We supply toys to a large retail chain, which reopens our price every year.
We want a talking plush monster companion for children to hold, talk to and keep on a shelf.

1. The character is a blue, long-haired monster with horns, a toothy grin, soft arms and stubby feet. It keeps its shape and feels soft when hugged from the front.
2. Its eyes light up and show at least five moods. It reacts to a pat on the head.
3. It fits a display box 270 mm wide, 200 mm deep and 260 mm high inside, weighs at most 550 g, and stands unaided on a 10 degree slope.
4. It talks with a child 250 to 500 mm in front of it, at 60 to 75 dBA there and never above 85 dBA at the ear. It must also hear the child from there. Speech runs on our server over Wi-Fi.
5. It talks for 3.3 hours on a charge, the figure agreed with the chain, with the eye lighting on for a third of that time. It charges in under 4 hours from a 5 V USB-C cable, whose plug body is 13 x 7 mm.
6. To EN 71-1, anything a child can grip holds a 90 N pull, and the eyes bear a 110 N press. The power control takes a 50 N push, the charging socket 20 N.
7. Battery and main electronics come out without cutting a seam. The battery is reached only with a tool.
8. It is used indoors and wiped clean, never washed.
9. We need 30,000 a year at 24 dollars ex works, electronics included.
10. The maker is a plush sewing works with a small moulding shop. Nothing rigid may lie under a machine needle, and we won't pay for separate left and right mould tools.

---

## What the brief loads and limits

Nothing has to be driven: hands move the arms and press the control, and the moods can be images. The hard cases are a 90 N pull on an eye, horn, arm, foot or any removable unit, and 110 N pressed on an eye. The voice must also get out of a body full of stuffing.

I set the sewn body at about 184 x 142 mm and 209 mm high. The pile lies 15 mm deep, and about 25 mm at the arms. That gives about 235 mm across and 172 mm front to back. The horns end at 229 mm.

## Where the hard things go

| Choice | Option | Result |
|---|---|---|
| Electronics | One block behind the face | 28 mm of eye unit plus 35.5 mm of main unit make 64 mm of hard depth in a head 132 mm deep, with the battery behind a sewn face. Loses |
| | Slim eye unit, and a pod in a back pocket | The battery comes out under a flap. Chosen |
| Moods | Motor-driven eyelids | Motors, linkages and lids that meet the fur, for a few expressions. Loses on price |
| | Two small round screens | Any number of moods, no moving part. Chosen |
| Voice | Speaker facing rearward | Only about 20 mm is free between microphones and control plate, and the speaker is 36 mm across. The body would also shade it. Loses |
| | Forward through the stuffing | 72 mm of fibre and 17 mm of foam in the way. Loses |
| | Forward through an open duct | 89 mm of air to the belly's fur. Chosen |
| Body | Loose fibre only | The eye unit would sink in and pucker the face. Loses |
| | Two foam paddings round a fibre core | Holds the shape and seats the eye unit. Chosen |

The pod sits low, its middle 70 mm above the floor. At eye height, 148 mm, its estimated 95 g would raise the centre of gravity by 95 x 78 / 410 = 18 mm.

## Letting the voice out

The speaker is a 36 mm, 3 W unit. Its grille lies against the pocket's knitted floor. The front padding carries a duct with an 8 mm wall, 30 mm wide at the pocket to match the cone. It flares 4 degrees a side to about 42 mm, which is also its mould draft. A paint skin seals the bore, because open foam would swallow the treble.

The fur's backing stays uncoated. At 500 mm/s of air under 100 Pa its resistance is 200 Pa s/m, which costs 20 log(1 + 200/826) = 1.9 dB. An airtight coat on cloth of 0.55 kg/m2 would cost about 18 dB at 2 kHz, from 2 pi x 2000 x 0.55 = 6,900 Pa s/m.

## Eyes that light up and stay in

Each eye is a smoked window in an opal ring, with a 0.71 inch screen behind it. Eight lamps stand 0.4 mm under the ring's skirt, which guides their light forward. The ring's flange clamps the face cloth, and an acetal washer snaps on behind the carrier.

- Pull: the catch is 0.4 mm high on a 25 mm skirt, about 27 mm2 after its slots. 90 / 27 = 3.3 MPa.
- Press: the window rests on a ledge of about 72 mm2. 110 / 72 = 1.5 MPa. The window's crown, 1.5 mm thick over an 11.5 mm span, is the weaker section, and its bending must still be worked out.

The eyes splay 14 degrees each way, yet one ring serves both sides, turned half round. That spares the second tool.

## A pod that can be pulled

The pod is 76 x 58 x 35.5 mm. A tied cord holds it to the pocket. The cord's eyelet has two legs, about 2.4 x 5 mm, with a lever of 3.75 mm: 45 x 3.75 / 10 = 17 MPa in ABS. With the cord at the slot's end one leg takes about 71 N, so 27 MPa against a yield near 40 MPa. The eye cable's plug slides out at about 15 N, so the cord takes a hard pull and the cable doesn't.

The key moves 0.3 mm idle and the switch 0.25 mm. The silicone pad yields over the remaining 0.55 mm of the 1.1 mm stroke: 0.55 x 18 N/mm = 10 N on the plunger. Then the cap's sleeve lands on the switch's body, which takes the rest of the 50 N.

## Pieces and how they are made

| Pieces | Material | Process |
|---|---|---|
| Fur panels, flap, arms | faux fur, 30 mm pile | cut flat to patterns, the body panels darted |
| Base | short plush | die-cut |
| Feet, arm linings | short plush | cut flat |
| Horns | foil-coated knit | cut flat, sewn, stuffed |
| Face, backing, teeth | velboa, nonwoven, felt | cut flat; nose and mouth embroidered |
| Pocket | polyester tricot | laser-cut as one cross, folded |
| Paddings | polyurethane foam | moulded |
| Pod shells, cell tray, key cap, eye carrier, cover, screen seats | ABS | injection moulded |
| Eye rings, windows, lamp guide | polycarbonate | injection moulded, the ring round its window |
| Lock washers | acetal | injection moulded |
| Microphone boots | silicone | pressed in a mould |
| Pads, gasket, touch patch, label | foam, silicone, felt, fabric | die-cut |
| Touch foil | copper | blanked |
| Boards | FR4 | etched, placed, reflowed |

The 24 dollars settle several of these. Horns are stuffed cloth, which needs no mould. Nose, mouth, tongue and fangs are thread in one hooping, not separate sewn pieces. All four foot pieces share one pattern.

Moulded walls are 2.0 to 2.2 mm on the cases, and 1.8 mm at the control plate, with 0.6 to 1 degree of draft. Wiping needs no water seals, so there are none.

## Bought parts and wiring

Bought in are the screens, speaker, a 1000 mAh lithium polymer cell with protection board, the USB-C socket, switch, microphones, connectors, fibre, tapes, cord and sixteen 2.2 mm thread-forming screws. The plug body clears the key by 3 mm.

A twelve-core, 3.5 mm cable runs from the pod through a flange sewn to the pocket, then beside the duct to the eye unit. One lead goes to a 40 x 24 mm copper foil under the forehead, which feels a pat.

## Order of assembly, and service

1. Embroider the face, and sew and fill horns, arms and feet.
2. Build and test the pod by itself.
3. Machine-sew the shell inside out, with face, arms, feet, pocket and flap, while nothing rigid lies under the needle. Turn it.
4. Through the open base seam, hand-stitch the eye carrier behind the face. Push the rings in from the front, and fit screens, washers, seats, board and cover from behind.
5. Fold in the paddings, glue the duct's rim to the pocket, blow in 55 g of fibre, close the seam and stitch on the horns.
6. Plug in the pod, tie it on, slide it in and shut the flap.

For service, lift the flap, draw the pod out on its cord and undo four screws. Untying the cord and drawing out the eye cable's plug frees the pod.

## Check against the brief

- **Character and hug:** the character is met, but softness from the front only at the belly, where the pod lies about 90 mm behind. At the face it is missed: the face is firm, as the eye unit lies right behind its cloth. Before release a soft foam must be added between the thin nonwoven, which holds the stitches, and the eye carrier, which is set deeper. The model doesn't have this foam yet. At their outer edges the lock washers lie only 0.2 mm behind the carrier's shell, so each millimetre of foam also takes a millimetre more of skirt on the eye rings, and sets the eye board and its cover as much deeper. The eyes themselves stay hard, so hug tests must show how thick the foam has to be, and whether the face then feels soft. From the back the pod lies 14 mm under the flap at its middle, less at its lower corners, and can be felt. How well the body keeps its shape is to be tested.
- **Moods, light, pat:** moods and light are met in hardware; the pat's sensitivity through fur is to be tested.
- **Box:** met with the arms down, at about 235 x 172 x 229 mm.
- **Mass:** 410 g estimated against 550 g; weigh a sample.
- **Slope:** with the centre of gravity at half height and 5 mm behind the middle, atan(35/115) = 17 degrees. The base is soft, so to be tested.
- **Loudness:** to be tested, then limited in software. As 60 dBA at 500 mm means about 80 dBA at 50 mm, the 85 dBA must be checked with an ear at the belly. If the pod slips back from the duct, the voice weakens. The flap needs a foam pad that presses the pod forward, clear of microphones and controls; it isn't in the model yet.
- **Hearing:** to be tested. The microphones face rearward under the flap, away from the child. If they miss speech, they must move to the eye unit, with their lines in the eye cable.
- **Wi-Fi:** not shown. The model has no radio or antenna yet; they need a place clear of cell and speaker, then a range test.
- **Talk time:** 900 mAh / 270 mA = 3.3 hours, with no margin; to be tested. Cells fade with age, so a larger one or a lower draw must give a reserve before release. With the rings always lit I estimate about 2 hours.
- **Charging:** 1000 / 360 mA = 2.8 hours, about 3 with the tail. Met by calculation.
- **90 N pull:** the eye catch is low in stress, and the eyelet stays below yield by calculation. The arm's tab and the care label are each held along 20 mm, 90 / 20 = 4.5 N/mm, among the hardest-worked seams. The eye cable's plug lets go at about 15 N on purpose, and stays on its cable. All seams and the washer's catch are to be tested.
- **110 N, 50 N, 20 N:** the ledge and the key's stop carry the first two. The socket's board hangs on four screws. All to be tested.
- **Battery and electronics:** met for the pod, whose four screws keep the cell behind a tool. The eye unit needs a seam opened.
- **Indoors, wiped:** to be tested. Damp can pass the uncoated fur into the duct, and the fur may shed. If damp gets in, the speaker's grille needs a water-repellent mesh; if the fur sheds, its backing needs a tighter knit that still passes 500 mm/s of air.
- **Needle, left and right tools:** met, if the eye cable's plugs are held clear while the shell is sewn.
- **Volume:** the processes suit 30,000 a year; the time for the hand stitching is to be tested.
- **Price:** not costed; a priced parts list with sewing times must be set against the 24 dollars before tools are ordered. Cloth horns, embroidery, screens without mechanisms and shared shapes serve it; the moulded padding works against it.

Two more things need a sample. The lamps put 16 x 9 mA x 5 V = 0.7 W into the padding, so the eye board's temperature must be measured. The duct's paint skin must survive flexing.

design.py (build123d, millimetres) builds the pieces and their assembly, and ends with product, the parts list, where each made piece names the folder of its shop programs. Its other words: bodies: what moves as one, the first standing still; joins: how the copies of a body hold; joints: a tree, each at 0 in the pose drawn; holds_by: the pair that keeps a setting, or hand, or load; stops: copies that meet at the end of a range; followers: pushed along until they touch; cables: drawn only; order: each copy with the way it comes from, and how far; show: about six seconds of the product at work; flexes: a piece that bends as the hinge; yearly: how many are made in a year; spec: the ratings, loads, sizes and flows of such a product. Part 1 of 3:

FILE: design.py
"""A talking plush monster: a sewn and stuffed fur body, an eye unit behind the face, and a voice pod in a pocket of the back."""
import itertools
import math
import random
from bisect import bisect
from collections import namedtuple
from functools import cache

from build123d import *


# ---------------------------------------------------------------- sewn body
Form = namedtuple("Form", "rows start depth")  # a stuffed form: (half width, height) rows, their first direction, depth over width
CLOTH_T = 0.45
BASE_T = 1.0
SEAM, SMALL_SEAM = 6, 4  # seam allowance; on horns and feet it is trimmed to the smaller one
TRUNK = Form(((52, BASE_T), (63, 10), (75, 25), (86.5, 50), (91.5, 80), (91, 116), (85.5, 150), (75, 170), (63.2, 184), (47, 197), (26, 206), (0.3, 209)), (1, 0.65), 0.77)
TURN_IN = SEAM / TRUNK.depth  # of the trunk's panels, so that the full allowance is left at front and back
CORE = Form(((32, 18), (52, 29), (68, 54), (73, 84), (72, 118), (66, 149), (54, 170), (32, 186), (0.3, 191)), (1, 0.3), 0.73)  # the fibre inside the padding
ARM = Form(((35, 0), (33, 4), (24, 9), (0.3, 12)), (-0.05, 1), 0.62)  # a flipper that lies sunk in the flank's pile
ARM_X, ARM_Z, ARM_SPREAD = 93.6, 97, 5
ARM_SWING, LINING_T = 90, 1.0
ARM_TAB = 20  # the lining's tab, caught in a dart at the shoulder

# The fur is warp-knitted polyester pile cloth, 30 mm long and 550 g/m2, cut flat to darted patterns.
# Its back is heat-set and uncoated, so that sound passes: 500 mm/s of air or more at 100 Pa, by ISO 9237
LOCK, LOCK_FOOT = (2, 0.5), 0.35  # width and thickness at the knee; the share of both at the root
LOCK_SECTION = ((-0.5, 0.5), (0, -0.5), (0.5, 0.5))  # edge, keel and edge
LOCK_STEM, LOCK_LEAN, LOCK_TRIES = (1.6, 5), 12, 32
TUFT, TUFT_LENGTH, TUFT_HEIGHT, TUFT_STRAY, TUFT_PULL = 9, (22, 30), (0.8, 1.05), 0.18, 0.55  # neighbouring locks draw together into tufts
PILE, PILE_LEAST, PILE_TOP, PILE_AT_HORN = 15, 9, 227, 205  # its depth as it lies, and how high it may stand
SWELLS = (  # middle, reach and more depth
    ((92, 0, 78), (45, 45, 44), 10), ((82, 0, 42), (35, 50, 18), 2.5), ((65, 0, 8), (22, 35, 13), -4),  # arms, flanks, hem
    ((66, 0, 184), (20, 35, 18), 4), ((27, -8, 205), (18, 35, 25), 7), ((25, -45, 20), (35, 25, 18), 5))  # shoulders, crown, feet
RUFFLES = (((90, 0, 62), (35, 36, 32), 0.7), ((50, 0, 200), (16, 20, 16), 0.4))  # under the arms' tips and round the horns it is denser, and stands up by this share
RUFF, RUFF_PITCH, RUFF_FAN = 5, 1.8, 3  # this near the face seam the pile is denser, and sweeps along it, fanning out
RUFF_TIPS = ((8, 15), (1, 5), (7, 12))  # how far its fringe reaches along the seam, in over the face, and forward
LOCK_GAPS = (0.2, 0.45)  # edge to edge, and face to face
ROOT_STEP, ROOT_EDGE, BEAD_STEP, COURSE = 1, 0.7, 1.2, 14  # between rows of roots, from an edge, along a lock, and the height of a strip of backing

HORN_X, HORN_Z, HORN_SEAT = 50, 200, 33  # middle of its base, and the slope of the head there
HORN_ROWS = ((-0.5, -16, 9.6, 0), (1, 1, 11, 0), (0.8, 11, 10.6, 8), (-2, 19.5, 8.3, 30), (-7, 24.5, 4.8, 55), (-12, 26.7, 1.9, 72))  # out, up, radius, lean inward
HORN_DEPTH = 0.8
FOOT_X, FOOT_Y, FOOT_SPLAY, FOOT_DROOP = 30, -46, 21, 18  # middle of the heel's seam; the toes hang down onto the floor
TOE_R, HEEL_R, TOE_CREASE = 7.5, 9, 2
TOES = (((0, -21), (0, 4)), ((15, -16), (5, 4)))  # middle and outer toe: centre of its ball, and where it ends behind the heel
FOOT_Z = TOE_R - TOES[0][0][1] * math.sin(math.radians(FOOT_DROOP))
HEEL_SLOPE = 75  # the heel lies against the belly
LABEL, LABEL_T = (20, 34), 0.5

# ---------------------------------------------------------------- face: x across, y up, z out, from the point between the eyes
FACE_Y, FACE_Z, FACE_TILT, FACE_R = -63.5, 148, 16.3, 113
FACE_LINE = ((0, 37.5), (21.5, 34.5), (36.5, 27), (45.5, 15.5), (51, -1), (49.5, -15), (39, -27.5), (21, -33), (0, -34.5))
FACE_OPENING, FACE_CUT = 1.02, 1.14  # the fur's edge, and the face cloth with its seam allowance, over that line
TOOTH_T, TOOTH_GAP, BACKING_T, SATIN_T = 1.5, 1.0, 2.0, 0.3
UPPER_TEETH = ((0, 27), (7.2, 35.5), (13.4, 26.2), (19.4, 33.3), (23.3, 21.3), (32, 26), (34.6, 15.8), (43.5, 17.5))  # tip, gap, tip, ... from the middle
LOWER_TEETH = ((0, -21), (7.8, -32.8), (15.6, -21.2), (22.6, -31.3), (28.8, -18.2), (35.6, -27.3), (40.3, -16), (47, -18.5))
NOSE, NOSE_Y = (5, 3.6), -2.7
MOUTH_Y = -15
MOUTH_TOP, MOUTH_LOW = ((0, 3.9), (6, 2.6), (10, 2.9), (13, 4.1)), ((13, 4.1), (14, 3.2), (11.5, -1), (6.5, -3.7), (0, -4.5))
TONGUE = ((0, 2.8), (3.6, 1.7), (5.4, -1.2), (4.3, -3.6), (0, -4.3))
FANG, FANG_X, FANG_Y = ((-2.6, 0), (-1.3, -3), (0, -0.7), (1.3, -3), (2.6, 0)), 7.9, 2.5
TUSK, TUSK_X, TUSK_Y = ((-1.1, 0), (1.1, 0), (0, 3)), 6.5, -3.7

# ---------------------------------------------------------------- eye unit
DRAFT, BOSS_DRAFT, SHUT_OFF = 1, 0.6, 5
EYE_GAP = 55
EYE_SPLAY = math.degrees(math.asin(EYE_GAP / 2 / FACE_R))
PLAY = 0.2
# Along the line of sight, from the face's crown
RING_D, PUPIL_D, RING_TOP, RING_UNDER = 29.5, 15.5, 0.7, -1.0
WINDOW_GATE, GATE_STUB = (1.5, 0.7), 0.5
WINDOW_T, LEDGE_T = 1.0, 1.0  # the ledge carries the window, and keeps it off the glass
SCREEN_D, PICTURE_D, SCREEN_T, SCREEN_TAB = 20.2, 18, 1.6, (12.2, 7)  # 0.71 inch round panel
SCREEN_PAD = (19, 12)
FOAM_T, FOAM_FITTED = 2, 1.4
LEDGE_Z = RING_UNDER - WINDOW_T - LEDGE_T
SCREEN_Z = LEDGE_Z - SCREEN_T
SEAT_Z = SCREEN_Z - FOAM_FITTED
# Square to the eye board
EYE_X, EYE_WALL = 27, 2.0
SCREEN_X = (EYE_X - (FACE_R + SCREEN_Z + SCREEN_T / 2) * math.sin(math.radians(EYE_SPLAY))) / math.cos(math.radians(EYE_SPLAY))
SKIRT_D, SKIRT_BORE, SKIRT_Z, KEYWAY = 25, SCREEN_D + 2 * PLAY, -17, (0.8, 2.4)
COLLAR_D, COLLAR_Z = SKIRT_D + 2 * (PLAY + EYE_WALL), -13
LOCK_WASHER_T, CATCH = 2, 0.4  # the acetal washer stretches 3.3% on its way on; 90 N press the catch with 3.4 MPa
CARRIER_OUT = -CLOTH_T - BACKING_T
CARRIER_FLANGE, EYE_CASE = (93, 56, 27), (90, 46, 21)  # width, height, corner
STITCH_XS, STITCH_Y, STITCH_D = (-20, -10, 0, 10, 20), 25.3, 1.5
LAMP_R, LAMP_ROOM, LAMP_COUNT, LAMP_FIRST = 11.3, 1.0, 8, 25  # the lamps stand 0.4 under the skirt's end, evenly from one side of its notch to the other
LAMP_ANGLES = [LAMP_FIRST + k * (360 - 2 * LAMP_FIRST) / (LAMP_COUNT - 1) for k in range(LAMP_COUNT)]
RIBBON_X, RIBBON_SLOT, RIBBON_T = 28, (7, 2), 0.3
EYE_BOARD_D, EYE_BOARD_WAIST, EYE_BOARD_T = 28, 23, 1.2
EYE_BOARD_TOP = SKIRT_Z - LAMP_ROOM
EYE_BOARD_Z = EYE_BOARD_TOP - EYE_BOARD_T
EYE_BOARD_SCREWS = [(-8, 8), (8, -8)]
EYE_COVER_SCREWS = [(i * 10, j * 16) for i in (-1, 1) for j in (-1, 1)]
EYE_SOCKET_Y, TOUCH_SOCKET_Y, RIBBON_SOCKET_X, RIBBON_SOCKET = 0.5, 7.7, 21, (9.6, 5.6, 2)
EYE_PART_Z, EYE_COVER_H, EYE_EDGE = -21.3, 7, 3
EYE_BOSS_Z = -15.5

# ---------------------------------------------------------------- voice pod: x across, y up, z rearward, from the middle of its parting
POD_Y, POD_Z = 42, 70
POD, POD_FRONT, POD_REAR, POD_WALL, POD_EDGE = (76, 58, 9), 22, 13.5, 2.2, 3.5
LIP_W, LIP_H = 1.0, 1.5
SCREW_D, SCREW_HEAD, SHORT_SCREW, LONG_SCREW = 2.2, (4.2, 1.8), 8, 9.5
BOSS_D, PILOT_D, CLEAR_D, WELL_D, LEAD_IN = 4.6, 1.8, 2.4, 4.8, 0.3
POD_SCREWS = [(i * 29.5, j * 21) for i in (-1, 1) for j in (-1, 1)]
EYELET_X, EYELET, EYELET_SLOT = -18, (13, 5, 5), (8, 2.5)  # 16 MPa in its legs at a pull of 90 N
SPEAKER_D, SPEAKER_RIM, SPEAKER_H, MAGNET_D, CONE_D = 36, 2.5, 6, 18, 30
GRILLE, GRILLE_D = ((4.5, 6), (8.5, 12), (12.5, 18)), 2
RIB, SEAT_H, SKIRT_VENT = 1.2, 4, (9, 2.6)
GASKET_T, GASKET_FITTED = 3, 2
FLOOR_Z = POD_WALL - POD_FRONT
SPEAKER_Z = FLOOR_Z + GASKET_FITTED
TRAY_Z, TRAY_T, TRAY_RIM = -11.2, 1.6, 5
WELL_FLOOR = TRAY_Z + POD_WALL
TRAY_SCREWS = [(-14, -22), (14, 22)]
CELL, CELL_PLAY, CELL_PAD, CELL_PAD_T = (52, 34, 5.2), 0.5, (40, 26, 2), 1.0  # size 523450 with its protection board
CELL_Z = TRAY_Z + TRAY_T + CELL_PAD_T
CUSHION, CUSHION_X, CUSHION_T = (36, 22, 2), -4, 8  # squeezed by 30% between cell and board; it yields as the cell swells
BOARD, BOARD_T, BOARD_Z, BOARD_NOTCH = (66, 48), 1.6, 2.2, (24.5, 16)
BOARD_HOLE = 2.5
BOARD_TOP = BOARD_Z + BOARD_T
ROOF_Z = POD_REAR - POD_WALL
BOARD_SCREWS = [(i * 20.5, j * 19.5) for i in (-1, 1) for j in (-1, 1)]
PLATE_Y, PLATE, PLATE_SINK = -16, (38, 13), 0.4
LAMP_AT, USB_AT, KEY_AT = (-13.5, PLATE_Y), (-2.5, PLATE_Y), (11, PLATE_Y)
USB, USB_MOUTH, USB_TONGUE, USB_DEPTH, USB_H = (8.94, 3.26), (8.34, 2.56), (6.7, 0.7), 6.2, 9.25  # USB Type-C receptacle
SWITCH, PLUNGER_D, PLUNGER_Z, SWITCH_H, KEY_TRAVEL = (6, 6, 3.5), 3.5, 1.5, 5, 0.25
KEY_D, KEY_FLANGE, KEY_PROUD, KEY_SLEEVE = 8, 10.5, 0.5, 7
KEY_FREE = 0.3  # the cap's idle stroke, which outlasts the scatter of boss, cap and switch
KEY_STROKE = 1.1  # the switch clicks at 0.7; then the sleeve lands on its body, with 10 N on the plunger
KEY_PAD_D, KEY_PAD_T = 4, 3  # 60 Shore A, 18 N a mm
KEY_PAD_Z = BOARD_TOP + SWITCH_H + KEY_FREE
GUIDE_D, GUIDE_FOOT, GUIDE_BORE = 2.5, 5.6, 3.4
MICS, MIC, MIC_PORT = [(-10.5, 16), (10.5, 16)], (3.76, 4.72, 1.25), 1.5
BOOT_D, BOOT_H, BOOT_SLOT, BOOT_SQUEEZE = 8.5, 2.7, 4, 0.3
DISH, DISH_WALL = (5, 11), 1.5  # across its floor and its mouth; dish, port and slot resonate at 12 kHz
DISH_Z = BOARD_TOP + BOOT_H - BOOT_SQUEEZE
Plug = namedtuple("Plug", "pins pitch ends depth height")  # side entry
EYE_PLUG, SMALL_PLUG = Plug(12, 1.25, 4.5, 4.1, 4.2), Plug(2, 1.0, 3, 4.2, 2.9)  # JST GH and SH
POD_PLUG, CELL_PLUG = Plug(12, 1.25, 3, 4.2, 3.4), Plug(3, 1.5, 5.25, 6.1, 2)  # Molex PicoBlade and Pico-Lock
PLUG_GRIP, SOCKET_WALL = 2.5, 0.5
EYE_LEAD_AT, SPEAKER_LEAD_AT, CELL_LEAD_AT = (0, 21.5), (20, 0), (20, -9)
HOOD, HOOD_Y, HOOD_Z = (19, 12.5, 6), BOARD[1] / 2 + LEAD_IN, BOARD_Z - POD_PLUG.height / 2  # the pod plug's grip, guided by a window in the pod's top
CABLE_D, WIRE_D, GROMMET_WALL, GROMMET_LIP, GROMMET_SQUEEZE = 3.5, 0.8, 1, 1.5, 0.2

# ---------------------------------------------------------------- pocket, flap and touch pad
POCKET, POCKET_T = (78, 72, 1), 0.5  # inside, with the radius of its folds
POCKET_Y = POD_Y - POD_FRONT
POCKET_Z, LAP_GAP = POD_Z - POD[1] / 2 + POCKET[1] / 2 + PLAY, 0.1
POCKET_WALLS = [*((turn, POCKET[0] / 2, POCKET[1] / 2 - POCKET[2] - POCKET_T - LAP_GAP) for turn in (90, 270)),  # turn, place and half length
                *((turn, POCKET[1] / 2, POCKET[0] / 2 - POCKET[2]) for turn in (0, 180))]
LEAD_Y, LOOP_Y, LOOP_REACH, CABLE_BEND = 33.5, 39, 33, 11  # the eye cable's loop on top of the pod, 110 long
CABLE_SAG, TOUCH_SAG = ((20, -8, 101), (41, -26, 95), (22, -45, 94)), (0, -20, 178)  # slack in the filling; the eye cable's lies beside the sound duct
ANCHOR, ANCHOR_T, ANCHOR_SLEEVE, ANCHOR_SLIT = (32, 19, 3), 1.5, (6.5, 10), (18, 7, 2)
TETHER_D, TETHER_X, TETHER_RING, TETHER_KNOT = 2, -25.5, (20, 40, 2), 5  # it lets the pod come 75 back, 25 clear of the pocket
TETHER_Y, TETHER_Z = (POD[1] + EYELET_SLOT[1]) / 2, 1
TAB, TAB_T = (15, 25), 1.0
FLAP, FLAP_TOP, FLAP_LIFT, FLAP_OPEN = (102, 110, 22), 124, 1.5, 120
TAPE, TAPE_Z, TAPE_T = (56, 10, 1), 33.5, 1.0
TOUCH_Y, TOUCH_Z, TOUCH_TILT, TOUCH_PATCH, TOUCH_PATCH_T, FOIL, FOIL_T = -20, 200, 18, (54, 36), 1.0, (40, 24, 6), 0.1
LEAD_SLOT, SEAM_GROOVE, DART_SLOT = (6, 40, 2), (3, 420, 1), (5, 70, 17)  # in the paddings, for the foil's lead, the back seam and the shoulder darts
FACE_SEAT, CASE_ROOM, CASE_ROOM_Z = 1.2, (93, 50, 21), 144  # in the front padding, for the face cloth and the eye unit's case
DUCT_WALL, DUCT_FLARE, DUCT_EDGE = 8, 4, 3  # the front padding's sound duct, as wide as the speaker's cone at its throat

# ---------------------------------------------------------------- places
FACE = Pos(0, FACE_Y, FACE_Z) * Rot(90 - FACE_TILT, 0, 0)
AT_POD = Plane((0, POD_Y, POD_Z), x_dir=(-1, 0, 0), z_dir=(0, 1, 0)).location
BACKWARD = Plane((0, 0, 0), x_dir=(-1, 0, 0), z_dir=(0, 1, 0))
SIDES = (Rot(0, 0, 0), Rot(0, 0, 180))
ARMS = [side * Pos(ARM_X, 0, ARM_Z) * Rot(0, 90 - ARM_SPREAD, 0) for side in SIDES]
HORNS = [side * Pos(HORN_X, 0, HORN_Z) * Rot(0, HORN_SEAT, 0) for side in SIDES]
FEET = [Pos(s * FOOT_X, FOOT_Y, FOOT_Z) * Rot(0, 0, s * FOOT_SPLAY) * Rot(FOOT_DROOP, 0, 0) for s in (1, -1)]
AT_TOUCH = Pos(0, TOUCH_Y, TOUCH_Z) * Rot(TOUCH_TILT, 0, 0)
AT_POCKET = BACKWARD.offset(POCKET_Y).location * Pos(0, POCKET_Z)
OVER = Rot(0, 180, 0)
X, Y, Z = Vector(1, 0, 0), Vector(0, 1, 0), Vector(0, 0, 1)
UP = (Align.CENTER, Align.CENTER, Align.MIN)
DOWN = (Align.CENTER, Align.CENTER, Align.MAX)


def on_face(x, y, out=0):
    """The place on the face's crown over x, y."""
    return Pos(0, 0, -FACE_R) * Rot(-math.degrees(math.asin(y / FACE_R)), math.degrees(math.asin(x / FACE_R)), 0) * Pos(0, 0, FACE_R + out)


RINGS = [side * Pos(EYE_X, 0) for side in SIDES[::-1]]
SIGHT = Pos(-EYE_X, 0) * on_face(EYE_GAP / 2, 0)  # an eye's line of sight, from the axis of its ring's skirt
AT_SCREEN = SIGHT * Pos(SCREEN_X, 0)


# ================================================================ plain bodies
def both_sides(half, size=1):
    """A closed smooth outline from its right half."""
    points = [*half, *((-x, y) for x, y in half[-2:0:-1])]
    outline = Face(Wire([Edge.make_spline([Vector(x, y) * size for x, y in points], periodic=True)]))
    return outline if outline.normal_at().Z > 0 else -outline


def slab(size, plane, amount, grow=0, taper=0):
    """A prism on a rounded rectangle (width, height, corner), grown all round."""
    with BuildPart() as prism:
        with BuildSketch(plane):
            RectangleRounded(size[0] + 2 * grow, size[1] + 2 * grow, size[2] + grow)
        extrude(amount=amount, taper=taper)
    return prism.part


def downward(z):
    return Plane((0, 0, z), x_dir=(1, 0, 0), z_dir=(0, 0, -1))


def peg(d, tip, root, draft=DRAFT):
    """A drafted round along z: d across at its tip, thicker toward its root."""
    r = d / 2 + abs(root - tip) * math.tan(math.radians(draft))
    return Solid.make_cone(d / 2, r, abs(root - tip), Plane((0, 0, tip), z_dir=(0, 0, root - tip)))


def pilot(mouth, floor):
    """The cored hole for a thread-forming screw, with its lead-in."""
    plane = Plane((0, 0, mouth), z_dir=(0, 0, floor - mouth))
    return peg(PILOT_D, mouth, floor, -BOSS_DRAFT).fuse(Solid.make_cone(PILOT_D / 2 + LEAD_IN, PILOT_D / 2 - LEAD_IN, 2 * LEAD_IN, plane))


@cache
def meridian(form, out=0):
    """The side line of a stuffed form, out from its cloth's outer face."""
    line = Edge.make_spline([Vector(r, 0, z) for r, z in form.rows], tangents=[Vector(form.start[0], 0, form.start[1]).normalized(), Vector(-1, 0, 0)], scale=False)
    points = [line @ (k / 24) + Vector(0, 1, 0).cross(line % (k / 24)) * out for k in range(25)]
    points[0] += (line % 0) * ((form.rows[0][1] - points[0].Z) / (line % 0).Z)  # the hem is cut level
    return Edge.make_spline(points, tangents=[line % 0, line % 1], scale=False)


@cache
def stuffed(form, out, beyond=0):
    """All that lies inside that side line, which may run on beyond the hem."""
    line = meridian(form, out)
    hem = line @ 0 - (line % 0) * beyond
    with BuildPart() as body:
        with BuildLine() as outline:
            add(line)
            Polyline(line @ 1, (0, 0, (line @ 1).Z), (0, 0, hem.Z), *([hem] if beyond else []), line @ 0)
        revolve(Face(outline.wire()), Axis.Z)
        scale(by=(1, form.depth, 1), about=(0, 0, 0))
    return body.part


@cache
def cloth(form, out, thick, start, sweep_angle):
    """A layer on a stuffed form, from an angle round its axis."""
    outer, inner = meridian(form, out), meridian(form, out - thick)
    with BuildPart() as layer:
        with BuildLine() as outline:
            add([outer, inner])
            Line(outer @ 0, inner @ 0)
            Line(outer @ 1, inner @ 1)
        revolve(Face(outline.wire()).rotate(Axis.Z, start), Axis.Z, sweep_angle)
        scale(by=(1, form.depth, 1), about=(0, 0, 0))
    return layer.part


def crown(out):
    """The ball whose top is the face, grown by out."""
    return Solid.make_sphere(FACE_R + out, Plane((0, 0, -FACE_R), x_dir=(0, 0, -1), z_dir=(0, 1, 0)))


def face_layer(outline, out, thick):
    """A layer of that outline on the face's crown, its top grown by out."""
    with BuildPart() as layer:
        extrude(outline, amount=FACE_R / 3, both=True)
        add(crown(out), mode=Mode.INTERSECT)
        add(crown(out - thick), mode=Mode.SUBTRACT)
    return layer.part


# ================================================================ the pile
Lock = namedtuple("Lock", "name row root knee tip across fringe")
Panel = namedtuple("Panel", "form out start sweep pitch place box margin within")  # margin: how far a root is from its edges; box, within: where a lock may lie


@cache
def side_table(form, out):
    line = meridian(form, out)
    count = round(line.length * 4)
    return [(p.X, p.Z) for p in line.positions([k / count for k in range(count + 1)])]


def settle(form, out, point, way, k):
    """Where a line through that point meets the cloth, near row k of its side table."""
    table = side_table(form, out)
    for _ in range(5):
        (r0, z0), (r1, z1), reach = table[k], table[k + 1], math.hypot(point.X, point.Y / form.depth)
        normal = Vector((z1 - z0) * point.X / reach, (z1 - z0) * point.Y / reach / form.depth ** 2, r0 - r1)
        onward = ((reach - r0) * (r1 - r0) + (point.Z - z0) * (z1 - z0)) / ((r1 - r0) ** 2 + (z1 - z0) ** 2)
        point -= way * (((reach - r0) * (z1 - z0) - (point.Z - z0) * (r1 - r0)) / normal.dot(way))
        k = min(max(k + math.floor(onward), 0), len(table) - 2)
    return point


def roots(panel):
    """Places where a lock may grow: table row, point, normal."""
    table, depth = side_table(panel.form, panel.out), panel.form.depth
    for k in range(4 * ROOT_STEP, len(table) - 4 * ROOT_STEP, 4 * ROOT_STEP):
        (r, z), (r1, z1) = table[k], table[k + 1]
        count = math.ceil(r * math.radians(panel.sweep) / ROOT_STEP)
        for a in (math.radians(panel.start + panel.sweep * (j + 0.5) / count) for j in range(count)):
            point = r * math.cos(a), depth * r * math.sin(a), z
            if panel.margin(*point) > ROOT_EDGE:
                yield k, point, ((z1 - z) * math.cos(a), (z1 - z) * math.sin(a) / depth, r - r1)


def local(place):
    """A function that gives a point in the coordinates of that place."""
    plane = Plane(place)
    origin, axes = tuple(plane.origin), [tuple(v) for v in (plane.x_dir, plane.y_dir, plane.z_dir)]
    return lambda p: [a[0] * (p[0] - origin[0]) + a[1] * (p[1] - origin[1]) + a[2] * (p[2] - origin[2]) for a in axes]


def back_at(x, z):
    """How far behind the side seam the trunk's cloth lies there, and as far in front."""
    return TRUNK.depth * math.sqrt(min(side_table(TRUNK, 0), key=lambda row: abs(row[1] - z))[0] ** 2 - x ** 2)


in_arm, from_arm, in_foot = map(local, (ARMS[0], ARMS[0].inverse(), FEET[0]))
FUR_EDGE = [(x, (FACE * Pos(x, y, math.sqrt((FACE_R + TOOTH_T + CLOTH_T) ** 2 - x * x - y * y) - FACE_R)).position.Z - FACE_Z) for x, y in FACE_LINE]  # seen from the front
FACE_RIM = sorted((math.atan2(p.Y, p.X), p.length) for p in both_sides(FUR_EDGE, FACE_OPENING).outer_wire().positions([k / 1000 for k in range(1000)]))
FLAP_SEAM = Vector(0, back_at(0, FLAP_TOP) + CLOTH_T, FLAP_TOP)
AT_FLAP = Pos(FLAP_SEAM) * Rot(FLAP_LIFT, 0, 0) * Pos(-FLAP_SEAM)


def on_form(form, x, y, z):
    """The place of a form's cloth under a point, and its normal."""
    table, a = side_table(form, 0), math.atan2(y / form.depth, x)
    spot, k = (math.hypot(x, y / form.depth), z), len(table) // 2
    for step in (128, 32, 8):
        k = min(range(max(k - 4 * step, 0), min(k + 5 * step, len(table) - 1), step), key=lambda j: math.dist(table[j], spot))
    (r0, z0), (r1, z1) = table[k], table[k + 1]
    return Vector(r0 * math.cos(a), form.depth * r0 * math.sin(a), z0), Vector((z1 - z0) * math.cos(a), (z1 - z0) * math.sin(a) / form.depth, r0 - r1).normalized()


def off_outline(size, middle, x, z):
    """How far a point of the back lies outside a rounded rectangle."""
    dx, dz = abs(x) - size[0] / 2 + size[2], abs(z - middle) - size[1] / 2 + size[2]
    return math.hypot(max(dx, 0), max(dz, 0)) + min(max(dx, dz), 0) - size[2]


def off_flap(x, z):
    return off_outline(FLAP, FLAP_TOP - FLAP[1] / 2, x, z)


def face_reach(x, y):
    """From the middle of the face to the fur's edge, in that direction."""
    return FACE_RIM[bisect(FACE_RIM, (math.atan2(y, abs(x)),))][1]


def off_face(x, y, z):
    """How far a point lies outside the face opening, seen from the front."""
    return FACE_R if y > 0 else math.hypot(x, z - FACE_Z) - face_reach(x, z - FACE_Z)


def off_limb(p, a, b):
    """How far a point lies outside the taper between two balls (x, y, z, radius)."""
    t = min(max(sum((c - u) * (v - u) for c, u, v in zip(p, a, b)) / math.dist(a[:3], b[:3]) ** 2, 0), 1)
    *centre, radius = (u + (v - u) * t for u, v in zip(a, b))
    return math.dist(p, centre) - radius


def free_on_trunk(x, y, z):
    """The pile lies on floor, feet, arms and horns, and doesn't enter them."""
    p, room = (abs(x), y, z), ROOT_EDGE
    if z < FOOT_Z + HEEL_R + room:
        u, v, w = in_foot(p)
        return z > BASE_T + room and all(off_limb((abs(u), v, w), (*ball, 0, TOE_R), (*heel, 0, HEEL_R)) > room for ball, heel in TOES)
    if z > HORN_Z + HORN_ROWS[0][1]:
        balls = [(HORN_X + out, 0, HORN_Z + up, radius) for out, up, radius, _ in HORN_ROWS]
        top = PILE_AT_HORN + 3 * max(HORN_X - SMALL_SEAM - p[0], 0)
        return z < min(top, PILE_TOP) and all(off_limb((p[0], y / HORN_DEPTH, z), a, b) > room for a, b in zip(balls, balls[1:]))
    u, v, w = in_arm(p)
    half = ARM.rows[0][0]
    return w < -LINING_T - room or math.hypot(u / (half + room), v / (half * ARM.depth + room), max(w, 0) / (ARM.rows[-1][1] + room)) > 1


FAR = PILE_TOP
PANELS = {
    "arm": Panel(ARM, 0, 0, 360, 2.7, ARMS[0], ((-FAR, -FAR, 0), (FAR, FAR, FAR)), lambda x, y, z: z if x > 1 else min(z, abs(y)), lambda x, y, z: z > ROOT_EDGE),
    "flap": Panel(TRUNK, CLOTH_T, 40, 100, 3.6, AT_FLAP, ((-FLAP[0] / 2, 0, FLAP_TOP - FLAP[1]), (FLAP[0] / 2, FAR, FLAP_TOP)),
                  lambda x, y, z: -off_flap(x, z), lambda x, y, z: off_flap(x, z) < -PLAY),
    "front": Panel(TRUNK, 0, 180, 180, 3.0, Pos(), ((-FAR, -FAR, BASE_T), (FAR, 0, PILE_TOP)),
                   lambda x, y, z: min(-y, off_face(x, y, z)), lambda x, y, z: min(-y, off_face(x, y, z)) > PLAY and free_on_trunk(x, y, z)),
    "back": Panel(TRUNK, 0, 0, 90, 3.6, Pos(), ((0, 0, BASE_T), (FAR, FAR, PILE_TOP)),
                  lambda x, y, z: min(x, y, off_flap(x, z)), lambda x, y, z: min(x, y, off_outline(POCKET, POCKET_Z, x, z) - POCKET_T) > PLAY and free_on_trunk(x, y, z)),
}


def lay(x, y, z):
    """The pile fans out from the face, swirls along its seam, and hangs down on flanks and back."""
    if y > 0:
        return Vector(x * min(off_flap(x, z) / PILE - 0.5, 1), y, -FACE_Z) if off_flap(x, z) > 0 else -Z
    a = math.atan2(z - FACE_Z, 0.6 * x)
    swirl = math.copysign(3, x) * max(1 - off_face(x, y, z) / (2 * RUFF), 0) * min(abs(x) / 25 if z > FACE_Z else (x / 55) ** 2, 1)
    return Vector(math.cos(a) + swirl * math.sin(a), 0, math.sin(a) - swirl * math.cos(a) - max(0, (abs(x) - 40) / 45))


def spread(patches, x, y, z):
    """What some patches on both sides of the trunk add up to at a point."""
    return sum(more * math.exp(-sum(((c - m) / r) ** 2 for c, m, r in zip((abs(x), y, z), middle, radii))) for middle, radii, more in patches)


def combed(form, root, length, height, stray):
    """Where the tip of a lock lies: along the lay from its root, at a share of the pile's depth. On the arms it ends on the same outline as on the trunk."""
    on_toy = Vector if form is TRUNK else lambda point: Vector(from_arm(tuple(point)))
    foot, normal = on_form(form, *root)
    across = normal.cross(lay(*foot) if form is TRUNK else Vector(2 * ARM.rows[0][0], foot.Y)).normalized()
    foot, normal = on_form(form, *(root + (across.cross(normal) + across * stray) * length * (1 - spread(RUFFLES, *on_toy(root)))))
    spot = on_toy(foot)
    under = on_form(TRUNK, *spot)[0]
    depth = max(min(PILE + spread(SWELLS, *under) - (spot - under).length, PILE_LEAST + off_face(*under)), PILE_LEAST)
    return foot + (normal - Y * max(1 - off_face(*under) / PILE, 0)).normalized() * depth * height


def swept(root, way, along, inward, forward):
    """Where the tip of a lock of the ruff lies, that way round the face."""
    angle = math.atan2(root.Z - FACE_Z, root.X) - math.copysign(along, way) / math.hypot(root.X, root.Z - FACE_Z)
    reach = face_reach(math.cos(angle), math.sin(angle)) - inward + RUFF_FAN * (off_face(*root) - ROOT_EDGE)
    x, z = reach * math.cos(angle), FACE_Z + reach * math.sin(angle)
    return Vector(x, -back_at(x, z) - forward, z)


def knee_ring(lock, size):
    """A lock's section, at the mitre between its stem and its tapering blade."""
    way, onward = (lock.knee - lock.root).normalized(), (lock.tip - lock.knee).normalized()
    corners = [lock.across * (u * size[0]) + way.cross(lock.across) * (v * size[1]) for u, v in LOCK_SECTION]
    return [lock.knee + p - way * (p.dot(way + onward) / way.dot(way + onward)) for p in corners]


def beads(lock):
    """Points along a lock, each with its half width."""
    for a, b, wide, narrow in ((tuple(lock.knee), tuple(lock.root), 1, LOCK_FOOT), (tuple(lock.knee), tuple(lock.tip), 1, 0)):
        count = math.ceil(math.dist(a, b) / BEAD_STEP)
        for t in (k / count for k in range(count + 1)):
            yield (a[0] + (b[0] - a[0]) * t, a[1] + (b[1] - a[1]) * t, a[2] + (b[2] - a[2]) * t), LOCK[0] / 2 * (wide + (narrow - wide) * t)


class Near(dict):
    """Things filed by their place, to find those within a reach."""

    def __init__(self, reach):
        self.cell = 2 * reach

    def add(self, p, thing):
        for key in itertools.product(*((c // self.cell, c // self.cell + 1) for c in p)):
            self.setdefault(key, []).append(thing)

    def at(self, p):
        return self.get((round(p[0] / self.cell), round(p[1] / self.cell), round(p[2] / self.cell)), ())


def planted(panel):
    """Roots a pitch apart, set from the panel's edges inward."""
    found, chance = Near(panel.pitch), random.Random(panel.sweep)
    for k, point, normal in sorted(roots(panel), key=lambda root: (panel.margin(*root[1]) > ROOT_EDGE + ROOT_STEP, chance.random())):
        pitch = min(RUFF_PITCH + off_face(*point) / PILE, panel.pitch - spread(RUFFLES, *point))
        if all(math.dist(point, other) > pitch for other in found.at(point)) and panel.within(*point):
            found.add(point, point)
            yield k, Vector(point), Vector(normal).normalized()


def touches(taken, p, half, across):
    """Whether a bead of a flat lock meets another, edge to edge or face to face."""
    for q, other in taken.at(p):
        if (apart := math.dist(p, q)) < half + other + BEAD_STEP:
            side = abs((q[0] - p[0]) * across[0] + (q[1] - p[1]) * across[1] + (q[2] - p[2]) * across[2])
            if side < half + other + LOCK_GAPS[0] and apart ** 2 - side ** 2 < (LOCK[1] + LOCK_GAPS[1]) ** 2 + BEAD_STEP ** 2 / 4:
                return True
    return False


def laying_order(name, root):
    """Locks are laid like shingles: from the hem toward the face, and its ruff from the chin upward."""
    if off_face(*root) < RUFF:
        return root.Z
    return -root.X if name == "arm" else -math.dist(root, (0, FACE_Y, FACE_Z if name == "front" else 2 * FACE_Z))


def tries(name, row, root, normal):
    """Ways for a lock to lie. Where there is no room, it is shorter and leaves its tuft."""
    panel, middle, ruff = PANELS[name], tuple(TUFT * round(c / TUFT) for c in root), off_face(*root) < RUFF
    tuft, chance = random.Random(str(middle)), random.Random(f"{row} {root.X:.1f}")
    length, height, stray = (tuft.uniform(*limits) for limits in (TUFT_LENGTH, TUFT_HEIGHT, (-TUFT_STRAY, TUFT_STRAY)))
    for loose in (n / LOCK_TRIES for n in range(1, LOCK_TRIES + 1)):
        share, edge = 1 - 0.85 * loose * chance.random(), ROOT_EDGE + 3 * chance.random() ** 2
        if ruff:
            tip = swept(root, root.X + chance.uniform(-TUFT, TUFT), *(chance.uniform(*limits) for limits in RUFF_TIPS))
        else:
            start = root + (Vector(middle) - root) * TUFT_PULL * (1 - loose)
            tip = combed(panel.form, start, length * share, height * share ** chance.random(), stray + math.sqrt(loose) * chance.uniform(-0.4, 0.4))
        tip = Vector(*(min(max(c, low + edge), high - edge) for c, low, high in zip(tip, *panel.box)))
        across, stem = normal.cross(tip - root).normalized(), min(chance.uniform(*LOCK_STEM), LOCK_STEM[0] + 2 * loose + off_face(*root) / TUFT)
        knee = root + (normal + across.cross(normal) * math.tan(math.radians(LOCK_LEAN))) * stem
        if (tip - knee).dot(normal) > 0 and (tip - knee).length > SMALL_SEAM:
            yield Lock(name, row, root, knee, tip, across, ruff and off_face(*tip) < -ROOT_EDGE)


@cache
def pile():
    """The locks of each fur piece, so laid that none touches another."""
    taken, locks = Near(LOCK[0]), {name: [] for name in PANELS}
    for name, panel in PANELS.items():
        on_toy = local(panel.place.inverse())
        for place in sorted(planted(panel), key=lambda place: laying_order(name, place[1])):
            for lock in tries(name, *place):
                sideways = [a - b for a, b in zip(on_toy(tuple(lock.across)), on_toy((0, 0, 0)))]
                if any(touches(taken, on_toy(p), half, sideways) for p, half in beads(lock)):
                    continue
                if lock.fringe or all(panel.within(*p) for p in [*knee_ring(lock, LOCK), *(p for p, _ in beads(lock))]):
                    locks[name].append(lock)
                    for p, half in beads(lock):
                        x, y, z = on_toy(p)
                        for q in [(x, y, z), (-x, -y, z)] if panel.form is ARM else [(x, y, z)]:
                            taken.add(q, (q, half))
                    break
    return locks


def courses(face, panel):
    """A face of the cloth in level strips, parted between two rows of roots."""
    between, strips = [z for _, z in side_table(panel.form, panel.out)[2 * ROOT_STEP::4 * ROOT_STEP]], face
    for z in range(COURSE, round(between[-1]) - COURSE, COURSE):
        strips = Compound(strips.split(Plane.XY.offset(between[bisect(between, z + 2 * ROOT_STEP)]), Keep.ALL))
    return strips.faces().sort_by(SortBy.AREA, reverse=True)


def lock_rings(lock, size=LOCK, foot=LOCK_FOOT, sunk=0):
    """A lock's corners at root, knee and tip; sunk: how far its root lies under the cloth's front."""
    panel, knee = PANELS[lock.name], knee_ring(lock, size)
    root = settle(panel.form, panel.out - sunk, lock.root, lock.knee - lock.root, lock.row)
    ring = [root + (p - lock.knee) * foot for p in knee]
    return [settle(panel.form, panel.out - sunk, p, q - p, lock.row) for p, q in zip(ring, knee)], knee, lock.tip


def brushed(face, name, rings):
    """A face of the cloth with its locks raised from it, as a list of faces."""
    strips, outlines = [(strip, strip.outer_wire().bounding_box(), []) for strip in courses(face, PANELS[name])], []
    for foot, knee, tip in map(rings, pile()[name]):
        x, _, z = foot[0]
        next(feet for _, box, feet in strips if box.min.X < x < box.max.X and box.min.Z < z < box.max.Z or len(strips) == 1).append(Wire.make_polygon(foot))
        for j in range(len(foot)):
            outlines += [[foot[j - 1], foot[j], knee[j], knee[j - 1]], [knee[j - 1], knee[j], tip]]
    return [*(strip.make_holes(feet).face() for strip, _, feet in strips), *(Face(Wire.make_polygon(corners)) for corners in outlines)]


def closed(faces):
    """The solid that these faces shut in."""
    solid = Solid(Shell(faces))
    if solid.volume < 0:
        solid.wrapped.Reverse()
    return solid


def sides_of(panel, name):
    """The faces of a smooth panel: its front, its back, and its edges."""
    return panel.faces().sort_by_distance(max(roots(PANELS[name]), key=lambda root: min(PANELS[name].margin(*root[1]), root[1][2]))[1])


def furred(panel, name, rings=lock_rings):
    """A smooth panel with the pile raised on it."""
    front, *rest = sides_of(panel, name)
    return closed([*rest, *brushed(front, name, rings)])


# ================================================================ cloth pieces
def face_opening(fringe):
    """Under each lock of the fringe a wisp of the undercoat lies on the face."""
    with BuildSketch(Plane.XZ.shift_origin((0, 0, FACE_Z))) as outline:
        add(both_sides(FUR_EDGE, FACE_OPENING))
        for lock in fringe:
            half = lock.across * LOCK[0] / 2
            corners = [lock.knee + half, lock.tip, lock.knee - half, lock.knee + (lock.knee - lock.tip).normalized()]
            make_face(Wire.make_polygon([(p.X, p.Z - FACE_Z) for p in corners]).edges(), mode=Mode.SUBTRACT)
    with BuildPart() as opening:
        extrude(outline.sketch.faces().sort_by(SortBy.AREA)[-1], amount=FACE_R, dir=-Y)
    return opening.part


def pocket_room(grow=0):
    """What the pocket takes of the body, grown all round."""
    return slab(POCKET, Plane(AT_POCKET).offset(-POCKET_T), 2 * POD_Y, POCKET_T + grow)


def on_back(size, z, grow=0):
    """The prism that marks a rounded rectangle on the back."""
    return slab(size, BACKWARD.shift_origin((0, 0, z)), 2 * POD_Y, grow)


def shoulder_darts(grow=0):
    """The blocks that mark the darts for the arms' tabs."""
    return [at * Pos(-ARM.rows[0][0] - grow, -ARM_TAB / 2 - grow, -2 * TURN_IN) * Solid.make_box(LINING_T + 2 * grow, ARM_TAB + 2 * grow, 2 * TURN_IN) for at in ARMS]


@cache
def dart_folds():
    """The room in those darts, down to their fold."""
    return [dart - stuffed(TRUNK, CLOTH_T - TURN_IN).rotate(Axis.Z, turn) for dart, turn in zip(shoulder_darts(), (180, 0))]


@cache
def within_seams(name, under=CLOTH_T, hem=CLOTH_T):
    """The room behind a panel of the trunk, so far under its front, and inside turned-in allowances of that thickness."""
    with BuildPart() as room:
        add(stuffed(TRUNK, -under))
        split(bisect_by=Plane.XY.offset(BASE_T + hem))
        for seam in {"front": [Plane.XZ], "backs": [BACKWARD], "back": [BACKWARD, Plane.YZ]}[name]:
            split(bisect_by=seam.offset(hem))
        add(shoulder_darts(hem), mode=Mode.SUBTRACT)
    return room.part


def front_panel(fringe=True):
    """Its allowances stand inward along the side seam and the shoulder darts, and lie on the base."""
    with BuildPart() as panel:
        add(cloth(TRUNK, 0, TURN_IN, 180, 180))
        add([within_seams("front"), *dart_folds()], mode=Mode.SUBTRACT)
        add(face_opening([lock for lock in pile()["front"] if lock.fringe and fringe]), mode=Mode.SUBTRACT)
    return panel.part


def back_panel():
    with BuildPart() as panel:
        add(cloth(TRUNK, 0, TURN_IN, 0, 90))
        add([within_seams("back") - pocket_room(CLOTH_T), dart_folds()[0]], mode=Mode.SUBTRACT)
        add(pocket_room(), mode=Mode.SUBTRACT)
    return panel.part


def flap_panel():
    with BuildPart() as panel:
        add(cloth(TRUNK, CLOTH_T, CLOTH_T, 0, 180))
        add(on_back(FLAP, FLAP_TOP - FLAP[1] / 2), mode=Mode.INTERSECT)
    return panel.part


def arm_core():
    """The fur wraps round the arm's rim as far as this; the seam runs along the middle of its lap on the lining."""
    return Pos(0, 0, -SEAM) * oval(2 * (ARM.rows[0][0] - 2 * SEAM), 2 * (ARM.rows[0][0] * ARM.depth - 2 * SEAM), SEAM + 2 * CLOTH_T)


def arm_panel():
    with BuildPart() as panel:
        add(stuffed(ARM, 0).rotate(Axis.Z, 180))
        add(make_arm_filling(), mode=Mode.SUBTRACT)
        add(arm_core(), mode=Mode.SUBTRACT)
    return panel.part


def make_fur_front():
    return furred(front_panel(), "front")


@cache
def make_fur_back_right():
    return furred(back_panel(), "back")


def make_fur_back_left():
    return make_fur_back_right().mirror(Plane.YZ)


def make_flap():
    return furred(flap_panel(), "flap")


def tape(out):
    with BuildPart() as strip:
        add(cloth(TRUNK, out, TAPE_T, 0, 180))
        add(on_back(TAPE, TAPE_Z), mode=Mode.INTERSECT)
    return strip.part


def make_hook_tape():
    return tape(TAPE_T)


def make_loop_tape():
    return tape(0)

def pocket_floor():
    """The pod plug passes its slit sideways; the cable's anchor then covers it."""
    with BuildSketch() as floor:
        Rectangle(POCKET[0] - 2 * POCKET[2], POCKET[1] - 2 * POCKET[2])
        with Locations((0, POD_Z + LEAD_Y - POCKET_Z)):
            RectangleRounded(*ANCHOR_SLIT, mode=Mode.SUBTRACT)
    return floor.face()


def pocket_wall(turn, out, half):
    """A wall from its fold to the curved edge that is sewn to the fur."""
    mouth = []
    for along in (half * k / 2 for k in range(-2, 3)):
        x, _, z = (AT_POCKET * Rot(0, 0, turn) * Pos(along, out)).position
        mouth.append((along, back_at(x, z) - CLOTH_T - POCKET_Y - POCKET[2]))
    with BuildSketch() as wall:
        with BuildLine():
            Polyline(mouth[0], (-half, 0), (half, 0), mouth[-1])
            ThreePointArc(*mouth[:3])
            ThreePointArc(*mouth[2:])
        make_face()
    return wall.face()


def make_pocket():
    """One flat cross of tricot, folded up and sewn at the four laps of its side walls."""
    fold, walls = POCKET[2], []
    for turn, out, half in POCKET_WALLS:
        with BuildPart() as wall:
            extrude(pocket_wall(turn, out, half), amount=-POCKET_T)
            root, ends = wall.faces().sort_by(Axis.Y)[0], wall.faces().filter_by(Axis.X).sort_by(Axis.X)
            revolve(root, Axis((0, 0, fold), -X), 90)
            for end, way in zip(ends, (-1, 1) if turn % 180 else ()):
                bend = revolve(end, Axis((way * half, 0, fold), -way * Y), 90)
                extrude(bend.faces().sort_by(Axis.Z)[-1], amount=SMALL_SEAM, dir=Z)
        walls.append(Rot(0, 0, turn) * Pos(0, out, fold) * Rot(90, 0, 0) * wall.part)
    with BuildPart() as pocket:
        extrude(pocket_floor(), amount=-POCKET_T)
        add(walls)
    return pocket.part


def make_tether_tab():
    """Doubled webbing, box-stitched to the pocket's top for 23 mm and through the seam of its mouth; its eye hangs down."""
    eye = Vector(-TETHER_X, POD_Y + TETHER_Z + TETHER_RING[1] / 2, POD_Z + TETHER_Y + PLAY)
    top = POCKET_Z + (POCKET[1] - TAB_T) / 2 - eye.Z
    with BuildPart() as tab:
        with BuildSketch(Plane(eye, x_dir=Y, z_dir=X)):
            with BuildLine():
                FilletPolyline((0, 0), (0, top), (-TAB[1], top), radius=2 * TAB_T)
            trace(line_width=TAB_T)
            Circle((TETHER_D + TAB_T) / 2)
            Circle(TETHER_D / 2, mode=Mode.SUBTRACT)
        extrude(amount=TAB[0] / 2, dir=X, both=True)
    return tab.part


def make_tether():
    """A cord, threaded through the tab and the pod's eyelet and knotted while the pod is outside."""
    with BuildPart() as cord:
        with BuildSketch(mode=Mode.PRIVATE) as ring:
            RectangleRounded(*TETHER_RING)
        with BuildSketch(Plane(ring.wire() @ 0, z_dir=ring.wire() % 0)):
            Circle(TETHER_D / 2)
        sweep(path=ring.wire())
        with Locations((0, -TETHER_RING[1] / 2, (TETHER_KNOT - TETHER_D) / 2 - PLAY)):
            Sphere(TETHER_KNOT / 2, rotation=(0, 0, 90))
    return cord.part


def make_cable_anchor():
    """A soft flange moulded on the eye cable's jacket, and stitched all round to the back of the pocket's floor: 90 N load that seam with 1.2 N a mm."""
    with BuildPart() as anchor:
        add(slab(ANCHOR, downward(0), ANCHOR_T))
        Cylinder(ANCHOR_SLEEVE[0] / 2, ANCHOR_SLEEVE[1], align=DOWN)
        Hole(CABLE_D / 2)
    return anchor.part


def oval(width, depth, thick):
    with BuildPart() as piece:
        with BuildSketch():
            Ellipse(width / 2, depth / 2)
        extrude(amount=thick)
    return piece.part


BASE_W = 2 * TRUNK.rows[0][0] + 1


def make_base():
    return oval(BASE_W, BASE_W * TRUNK.depth, BASE_T)


def make_care_label():
    return slab((*LABEL, 1), Plane.XY, LABEL_T)


def make_arm():
    return furred(arm_panel(), "arm")


def lining_outline(reach):
    """The arm's rim, with a tab that reaches so far from its middle."""
    with BuildSketch() as outline:
        Ellipse(ARM.rows[0][0], ARM.rows[0][0] * ARM.depth)
        split(bisect_by=Plane.YZ.offset(4 * LINING_T - ARM.rows[0][0]))
        Rectangle(reach, ARM_TAB, align=(Align.MAX, Align.CENTER))
    return outline.face()


def make_arm_lining():
    fold = 2 * LINING_T - ARM.rows[0][0]
    with BuildPart() as lining:
        extrude(lining_outline(-fold), amount=LINING_T)
        revolve(lining.faces().sort_by(Axis.X)[0], Axis((fold, 0, -LINING_T), (0, -1, 0)), 90)
        extrude(lining.faces().sort_by(Axis.Z)[0], amount=SEAM)
    return lining.part


def make_arm_filling():
    with BuildPart() as filling:
        add(stuffed(ARM, -CLOTH_T).rotate(Axis.Z, 180))
        split(bisect_by=Plane.XY.offset(CLOTH_T))
    return filling.part


@cache
def horn(less):
    """The horn's body, running on below its seat."""
    rows = [row for row in (*HORN_ROWS[:-1], (HORN_ROWS[-1][0] + less, *HORN_ROWS[-1][1:])) if row[2] > less]
    with BuildPart() as body:
        for out, up, radius, lean in rows:
            with BuildSketch(Plane(Rot(0, -HORN_SEAT, 0) * Pos(out, 0, up) * Rot(0, -lean, 90))):
                Circle(radius - less)
        loft()
        scale(by=(1, HORN_DEPTH, 1), about=(0, 0, 0))
    return body.part


@cache
def half_horn(less):
    """Half of the horn's body, seated on the head."""
    with BuildPart() as half:
        add(horn(less))
        add(HORNS[0].inverse() * SIDES[1] * stuffed(TRUNK, less), mode=Mode.SUBTRACT)
        split(bisect_by=Plane.XZ.offset(less))
    return half.part


def horn_core():
    """What the ridge's allowances leave open between the halves."""
    return horn(SMALL_SEAM).split(Plane.XY.offset(SMALL_SEAM))


@cache
def make_horn_half():
    """Its allowances are turned in along the ridge, and under the root, where they are stitched to the head all round."""
    with BuildPart() as half:
        add(half_horn(0))
        add(half_horn(CLOTH_T), mode=Mode.SUBTRACT)
        add(horn_core(), mode=Mode.SUBTRACT)
    return half.part


def make_horn_counter_half():
    return mirror(make_horn_half(), Plane.XZ)


def make_horn_filling():
    with BuildPart() as filling:
        add(horn_core())
        add([half_horn(CLOTH_T), half_horn(CLOTH_T).mirror(Plane.XZ)])
    return filling.part


def toe(ball, heel, less):
    """The upper half of a toe: a ball that widens back to the heel."""
    way = Vector(heel) - Vector(ball)
    lean = (TOE_R - HEEL_R) / way.length
    side = Vector(lean, math.sqrt(1 - lean ** 2))
    with BuildPart() as lobe:
        with BuildSketch(Plane(Vector(ball), x_dir=way, z_dir=(0, 0, 1))):
            with BuildLine():
                end = Vector(way.length, 0) + side * (HEEL_R - less)
                flank = Polyline((less - TOE_R, 0), (end.X, 0), end, side * (TOE_R - less))
                TangentArc(flank @ 0, flank @ 1, tangent=(0, 1))
            make_face()
        revolve(axis=Axis(Vector(ball), way), revolution_arc=180)
    return lobe.part


@cache
def paw(less):
    """Half of a foot, above its seam: three toes, with a soft crease between them."""
    middle, outer = (toe(*ends, less) for ends in TOES)
    with BuildPart() as half:
        add([middle, outer, outer.mirror(Plane.YZ)])
        for plane in (Plane(Rot(180 - HEEL_SLOPE, 0, 0)), Plane.XY):
            split(bisect_by=plane.offset(less))
        creases = half.edges().filter_by(lambda edge: (edge @ 0.5).Z > TOE_R / 2 and (edge @ 0.5).Y < -SEAM).filter_by(GeomType.BSPLINE)
        fillet(creases, TOE_CREASE + less)
    return half.part


def foot_core(top, depth):
    """What the allowances leave open between a foot's halves."""
    (_, tip), (x, y) = TOES[0][0], TOES[1][0]
    with BuildPart() as core:
        with BuildSketch(Plane.XY.offset(top)):
            Polygon((0, tip), (x, y), (HEEL_R, -SMALL_SEAM), (-HEEL_R, -SMALL_SEAM), (-x, y), align=None)
        extrude(amount=-depth)
    return core.part


def make_foot_half():
    """Upper and sole are cut alike, sewn round the toes with their allowances turned in, and stitched to the belly across the heel."""
    with BuildPart() as half:
        add(paw(0))
        add([paw(CLOTH_T), foot_core(2 * CLOTH_T, SEAM)], mode=Mode.SUBTRACT)
    return half.part


def make_foot_filling():
    with BuildPart() as filling:
        add(foot_core(2 * CLOTH_T, 4 * CLOTH_T))
        add([paw(CLOTH_T), paw(CLOTH_T).mirror(Plane.XY)])
    return filling.part


def face_outline(eye_d):
    """The face with its seam allowance, and the holes that clear that diameter at the eyes."""
    with BuildSketch() as outline:
        add(both_sides(FACE_LINE, FACE_CUT))
        with Locations(*RINGS):
            Circle(eye_d / 2 + PLAY, mode=Mode.SUBTRACT)
    return outline.face()


def make_face_panel():
    return face_layer(face_outline(SKIRT_D), 0, CLOTH_T)


def make_face_backing():
    return face_layer(face_outline(COLLAR_D + 2 * PLAY), -CLOTH_T, BACKING_T)


def tooth_outline(half):
    """Seven teeth on a band that runs half way round the face seam."""
    way, corner, land = math.copysign(1, half[0][1]), max(x for x, _ in FACE_LINE), Vector(TOOTH_GAP / 2, 0)
    points = [*((-x, y) for x, y in half[:0:-1]), *half]
    with BuildSketch() as strip:
        add(both_sides(FACE_LINE, FACE_CUT))
        split(bisect_by=Plane((0, 0, 0), z_dir=(0, way, 0)))
        with BuildLine():
            teeth = [Spline(Vector(points[k]) + land, points[k + 1], Vector(points[k + 2]) - land) for k in range(0, len(points) - 1, 2)]
            for left, right in zip(teeth, teeth[1:]):
                Line(left @ 1, right @ 0)
            RadiusArc(teeth[-1] @ 1, (corner, 0), way * corner)
            Line((corner, 0), (-corner, 0))
            RadiusArc((-corner, 0), teeth[0] @ 0, way * corner)
        make_face(mode=Mode.SUBTRACT)
    return strip.face()


def make_upper_teeth():
    return face_layer(tooth_outline(UPPER_TEETH), TOOTH_T, TOOTH_T)


def make_lower_teeth():
    return face_layer(tooth_outline(LOWER_TEETH), TOOTH_T, TOOTH_T)


# Nose, mouth, tongue and fangs are thread, embroidered in one hooping while the face is flat; each field of satin stitch is drawn as a layer
def make_nose():
    return oval(*NOSE, SATIN_T)


def mouth_outline():
    with BuildSketch() as outline:
        with BuildLine():
            Spline(*((-x, y) for x, y in MOUTH_TOP[:0:-1]), *MOUTH_TOP)
            Spline(*MOUTH_LOW, *((-x, y) for x, y in MOUTH_LOW[-2::-1]))
        make_face()
    return outline.face()


def make_mouth():
    return face_layer(mouth_outline(), SATIN_T, SATIN_T)


def make_tongue():
    with BuildPart() as tongue:
        extrude(both_sides(TONGUE), amount=SATIN_T)
    return tongue.part


def satin_field(corners):
    with BuildPart() as piece:
        with BuildSketch():
            Polygon(*corners, align=None)
        extrude(amount=SATIN_T)
    return piece.part


def make_upper_fang():
    return satin_field(FANG)


def make_lower_fang():
    return satin_field(TUSK)


def make_touch_patch():
    return oval(*TOUCH_PATCH, TOUCH_PATCH_T)


def make_touch_foil():
    return slab(FOIL, Plane.XY, FOIL_T)


# ================================================================ eye unit
def behind(z):
    """The plane across an eye's line of sight at that depth, looking inward."""
    return Plane(AT_SCREEN * downward(z).location)


def screen_room(reach):
    """The skirt's bore up to the ledge, with the notch that clocks the screen's tab."""
    with BuildPart() as room:
        add(peg(SKIRT_BORE, LEDGE_Z, SKIRT_Z, BOSS_DRAFT))
        with BuildSketch(Plane.YZ), Locations((0, SKIRT_Z)):
            Trapezoid(SCREEN_TAB[1] + 2 * LEAD_IN, -SKIRT_Z, 90 - DRAFT, align=(Align.CENTER, Align.MIN))
        extrude(amount=reach)
        split(bisect_by=behind(LEDGE_Z))
    return room.part


def keyway(reach):
    """On the nose side of the skirt."""
    with BuildPart() as way:
        with BuildSketch(Plane.XY.offset(SKIRT_Z)), Locations((KEYWAY[0] - SKIRT_D / 2, 0)):
            Rectangle(reach, KEYWAY[1], align=(Align.MAX, Align.CENTER))
        extrude(amount=-SKIRT_Z, taper=BOSS_DRAFT)
        split(bisect_by=behind(RING_UNDER))
    return way.part


def gate_stub():
    """The room that the stub of the window's gate takes in the ring."""
    width, height = (size + PLAY for size in WINDOW_GATE)
    return SIGHT * Pos(SCREEN_D / 2 - PLAY, -width / 2, RING_UNDER - WINDOW_T) * Solid.make_box(PLAY + GATE_STUB, width, height)


def make_eye_ring():
    """The opal ring, moulded round the window. Its flange clamps the face cloth, and its skirt takes the lock washer, holds the screen and guides the lamps' light forward."""
    skirt, foot = SKIRT_D / 2, COLLAR_Z - LOCK_WASHER_T
    with BuildPart() as ring:
        with BuildSketch(Plane.XZ):
            Polygon((0, 0), (0, SKIRT_Z), (skirt - CATCH - PLAY / 2, SKIRT_Z), (skirt, foot - CATCH), (skirt, foot), (skirt - CATCH, foot),
                    (skirt - CATCH, COLLAR_Z + PLAY), (skirt, COLLAR_Z + LOCK_WASHER_T), (skirt, 0), align=None)
        revolve(axis=Axis.Z)
        split(bisect_by=behind(RING_UNDER))
        with BuildSketch(Plane(SIGHT * Plane.XZ.location)):
            with BuildLine():
                rim = Polyline((RING_D / 2 - LEAD_IN, 0), (RING_D / 2, RING_UNDER), (PUPIL_D / 2, RING_UNDER), (PUPIL_D / 2, RING_TOP))
                TangentArc(rim @ 1, rim @ 0, tangent=(1, 0))
            make_face()
        revolve(axis=Axis(SIGHT))
        add(SIGHT * Pos(0, 0, RING_UNDER - WINDOW_T) * Solid.make_cylinder(SCREEN_D / 2, WINDOW_T), mode=Mode.SUBTRACT)
        add([screen_room(SKIRT_D), picture_opening(), gate_stub()], mode=Mode.SUBTRACT)
        add(keyway(SEAM), mode=Mode.SUBTRACT)
    return ring.part


def picture_opening():
    """The ledge touches the glass only outside the picture."""
    return AT_SCREEN * Pos(0, 0, LEDGE_Z) * Solid.make_cone(PICTURE_D / 2 + PLAY, PICTURE_D / 2 + PLAY - LEAD_IN, LEDGE_T)


def make_eye_window():
    lens = PUPIL_D / 2
    with BuildPart() as window:
        with BuildSketch(Plane.XZ):
            with BuildLine():
                Polyline((lens, RING_TOP), (lens, RING_UNDER), (SCREEN_D / 2, RING_UNDER), (SCREEN_D / 2, RING_UNDER - WINDOW_T),
                         (lens - WINDOW_T, RING_UNDER - WINDOW_T), (lens - 2 * WINDOW_T, RING_TOP - RIB), (0, RING_TOP - RIB), (0, RING_TOP + LEAD_IN))
                TangentArc((0, RING_TOP + LEAD_IN), (lens, RING_TOP), tangent=(1, 0))
            make_face()
        revolve(axis=Axis.Z)
    return window.part


def make_lock_washer():
    """It snaps over the skirt's end behind the carrier, as on a safety eye."""
    with BuildPart() as lock:
        add(washer(COLLAR_D, SKIRT_D - 2 * CATCH, LOCK_WASHER_T))
        chamfer(lock.edges().group_by(Axis.Z)[-1].sort_by(SortBy.LENGTH)[0], LEAD_IN)
    return lock.part
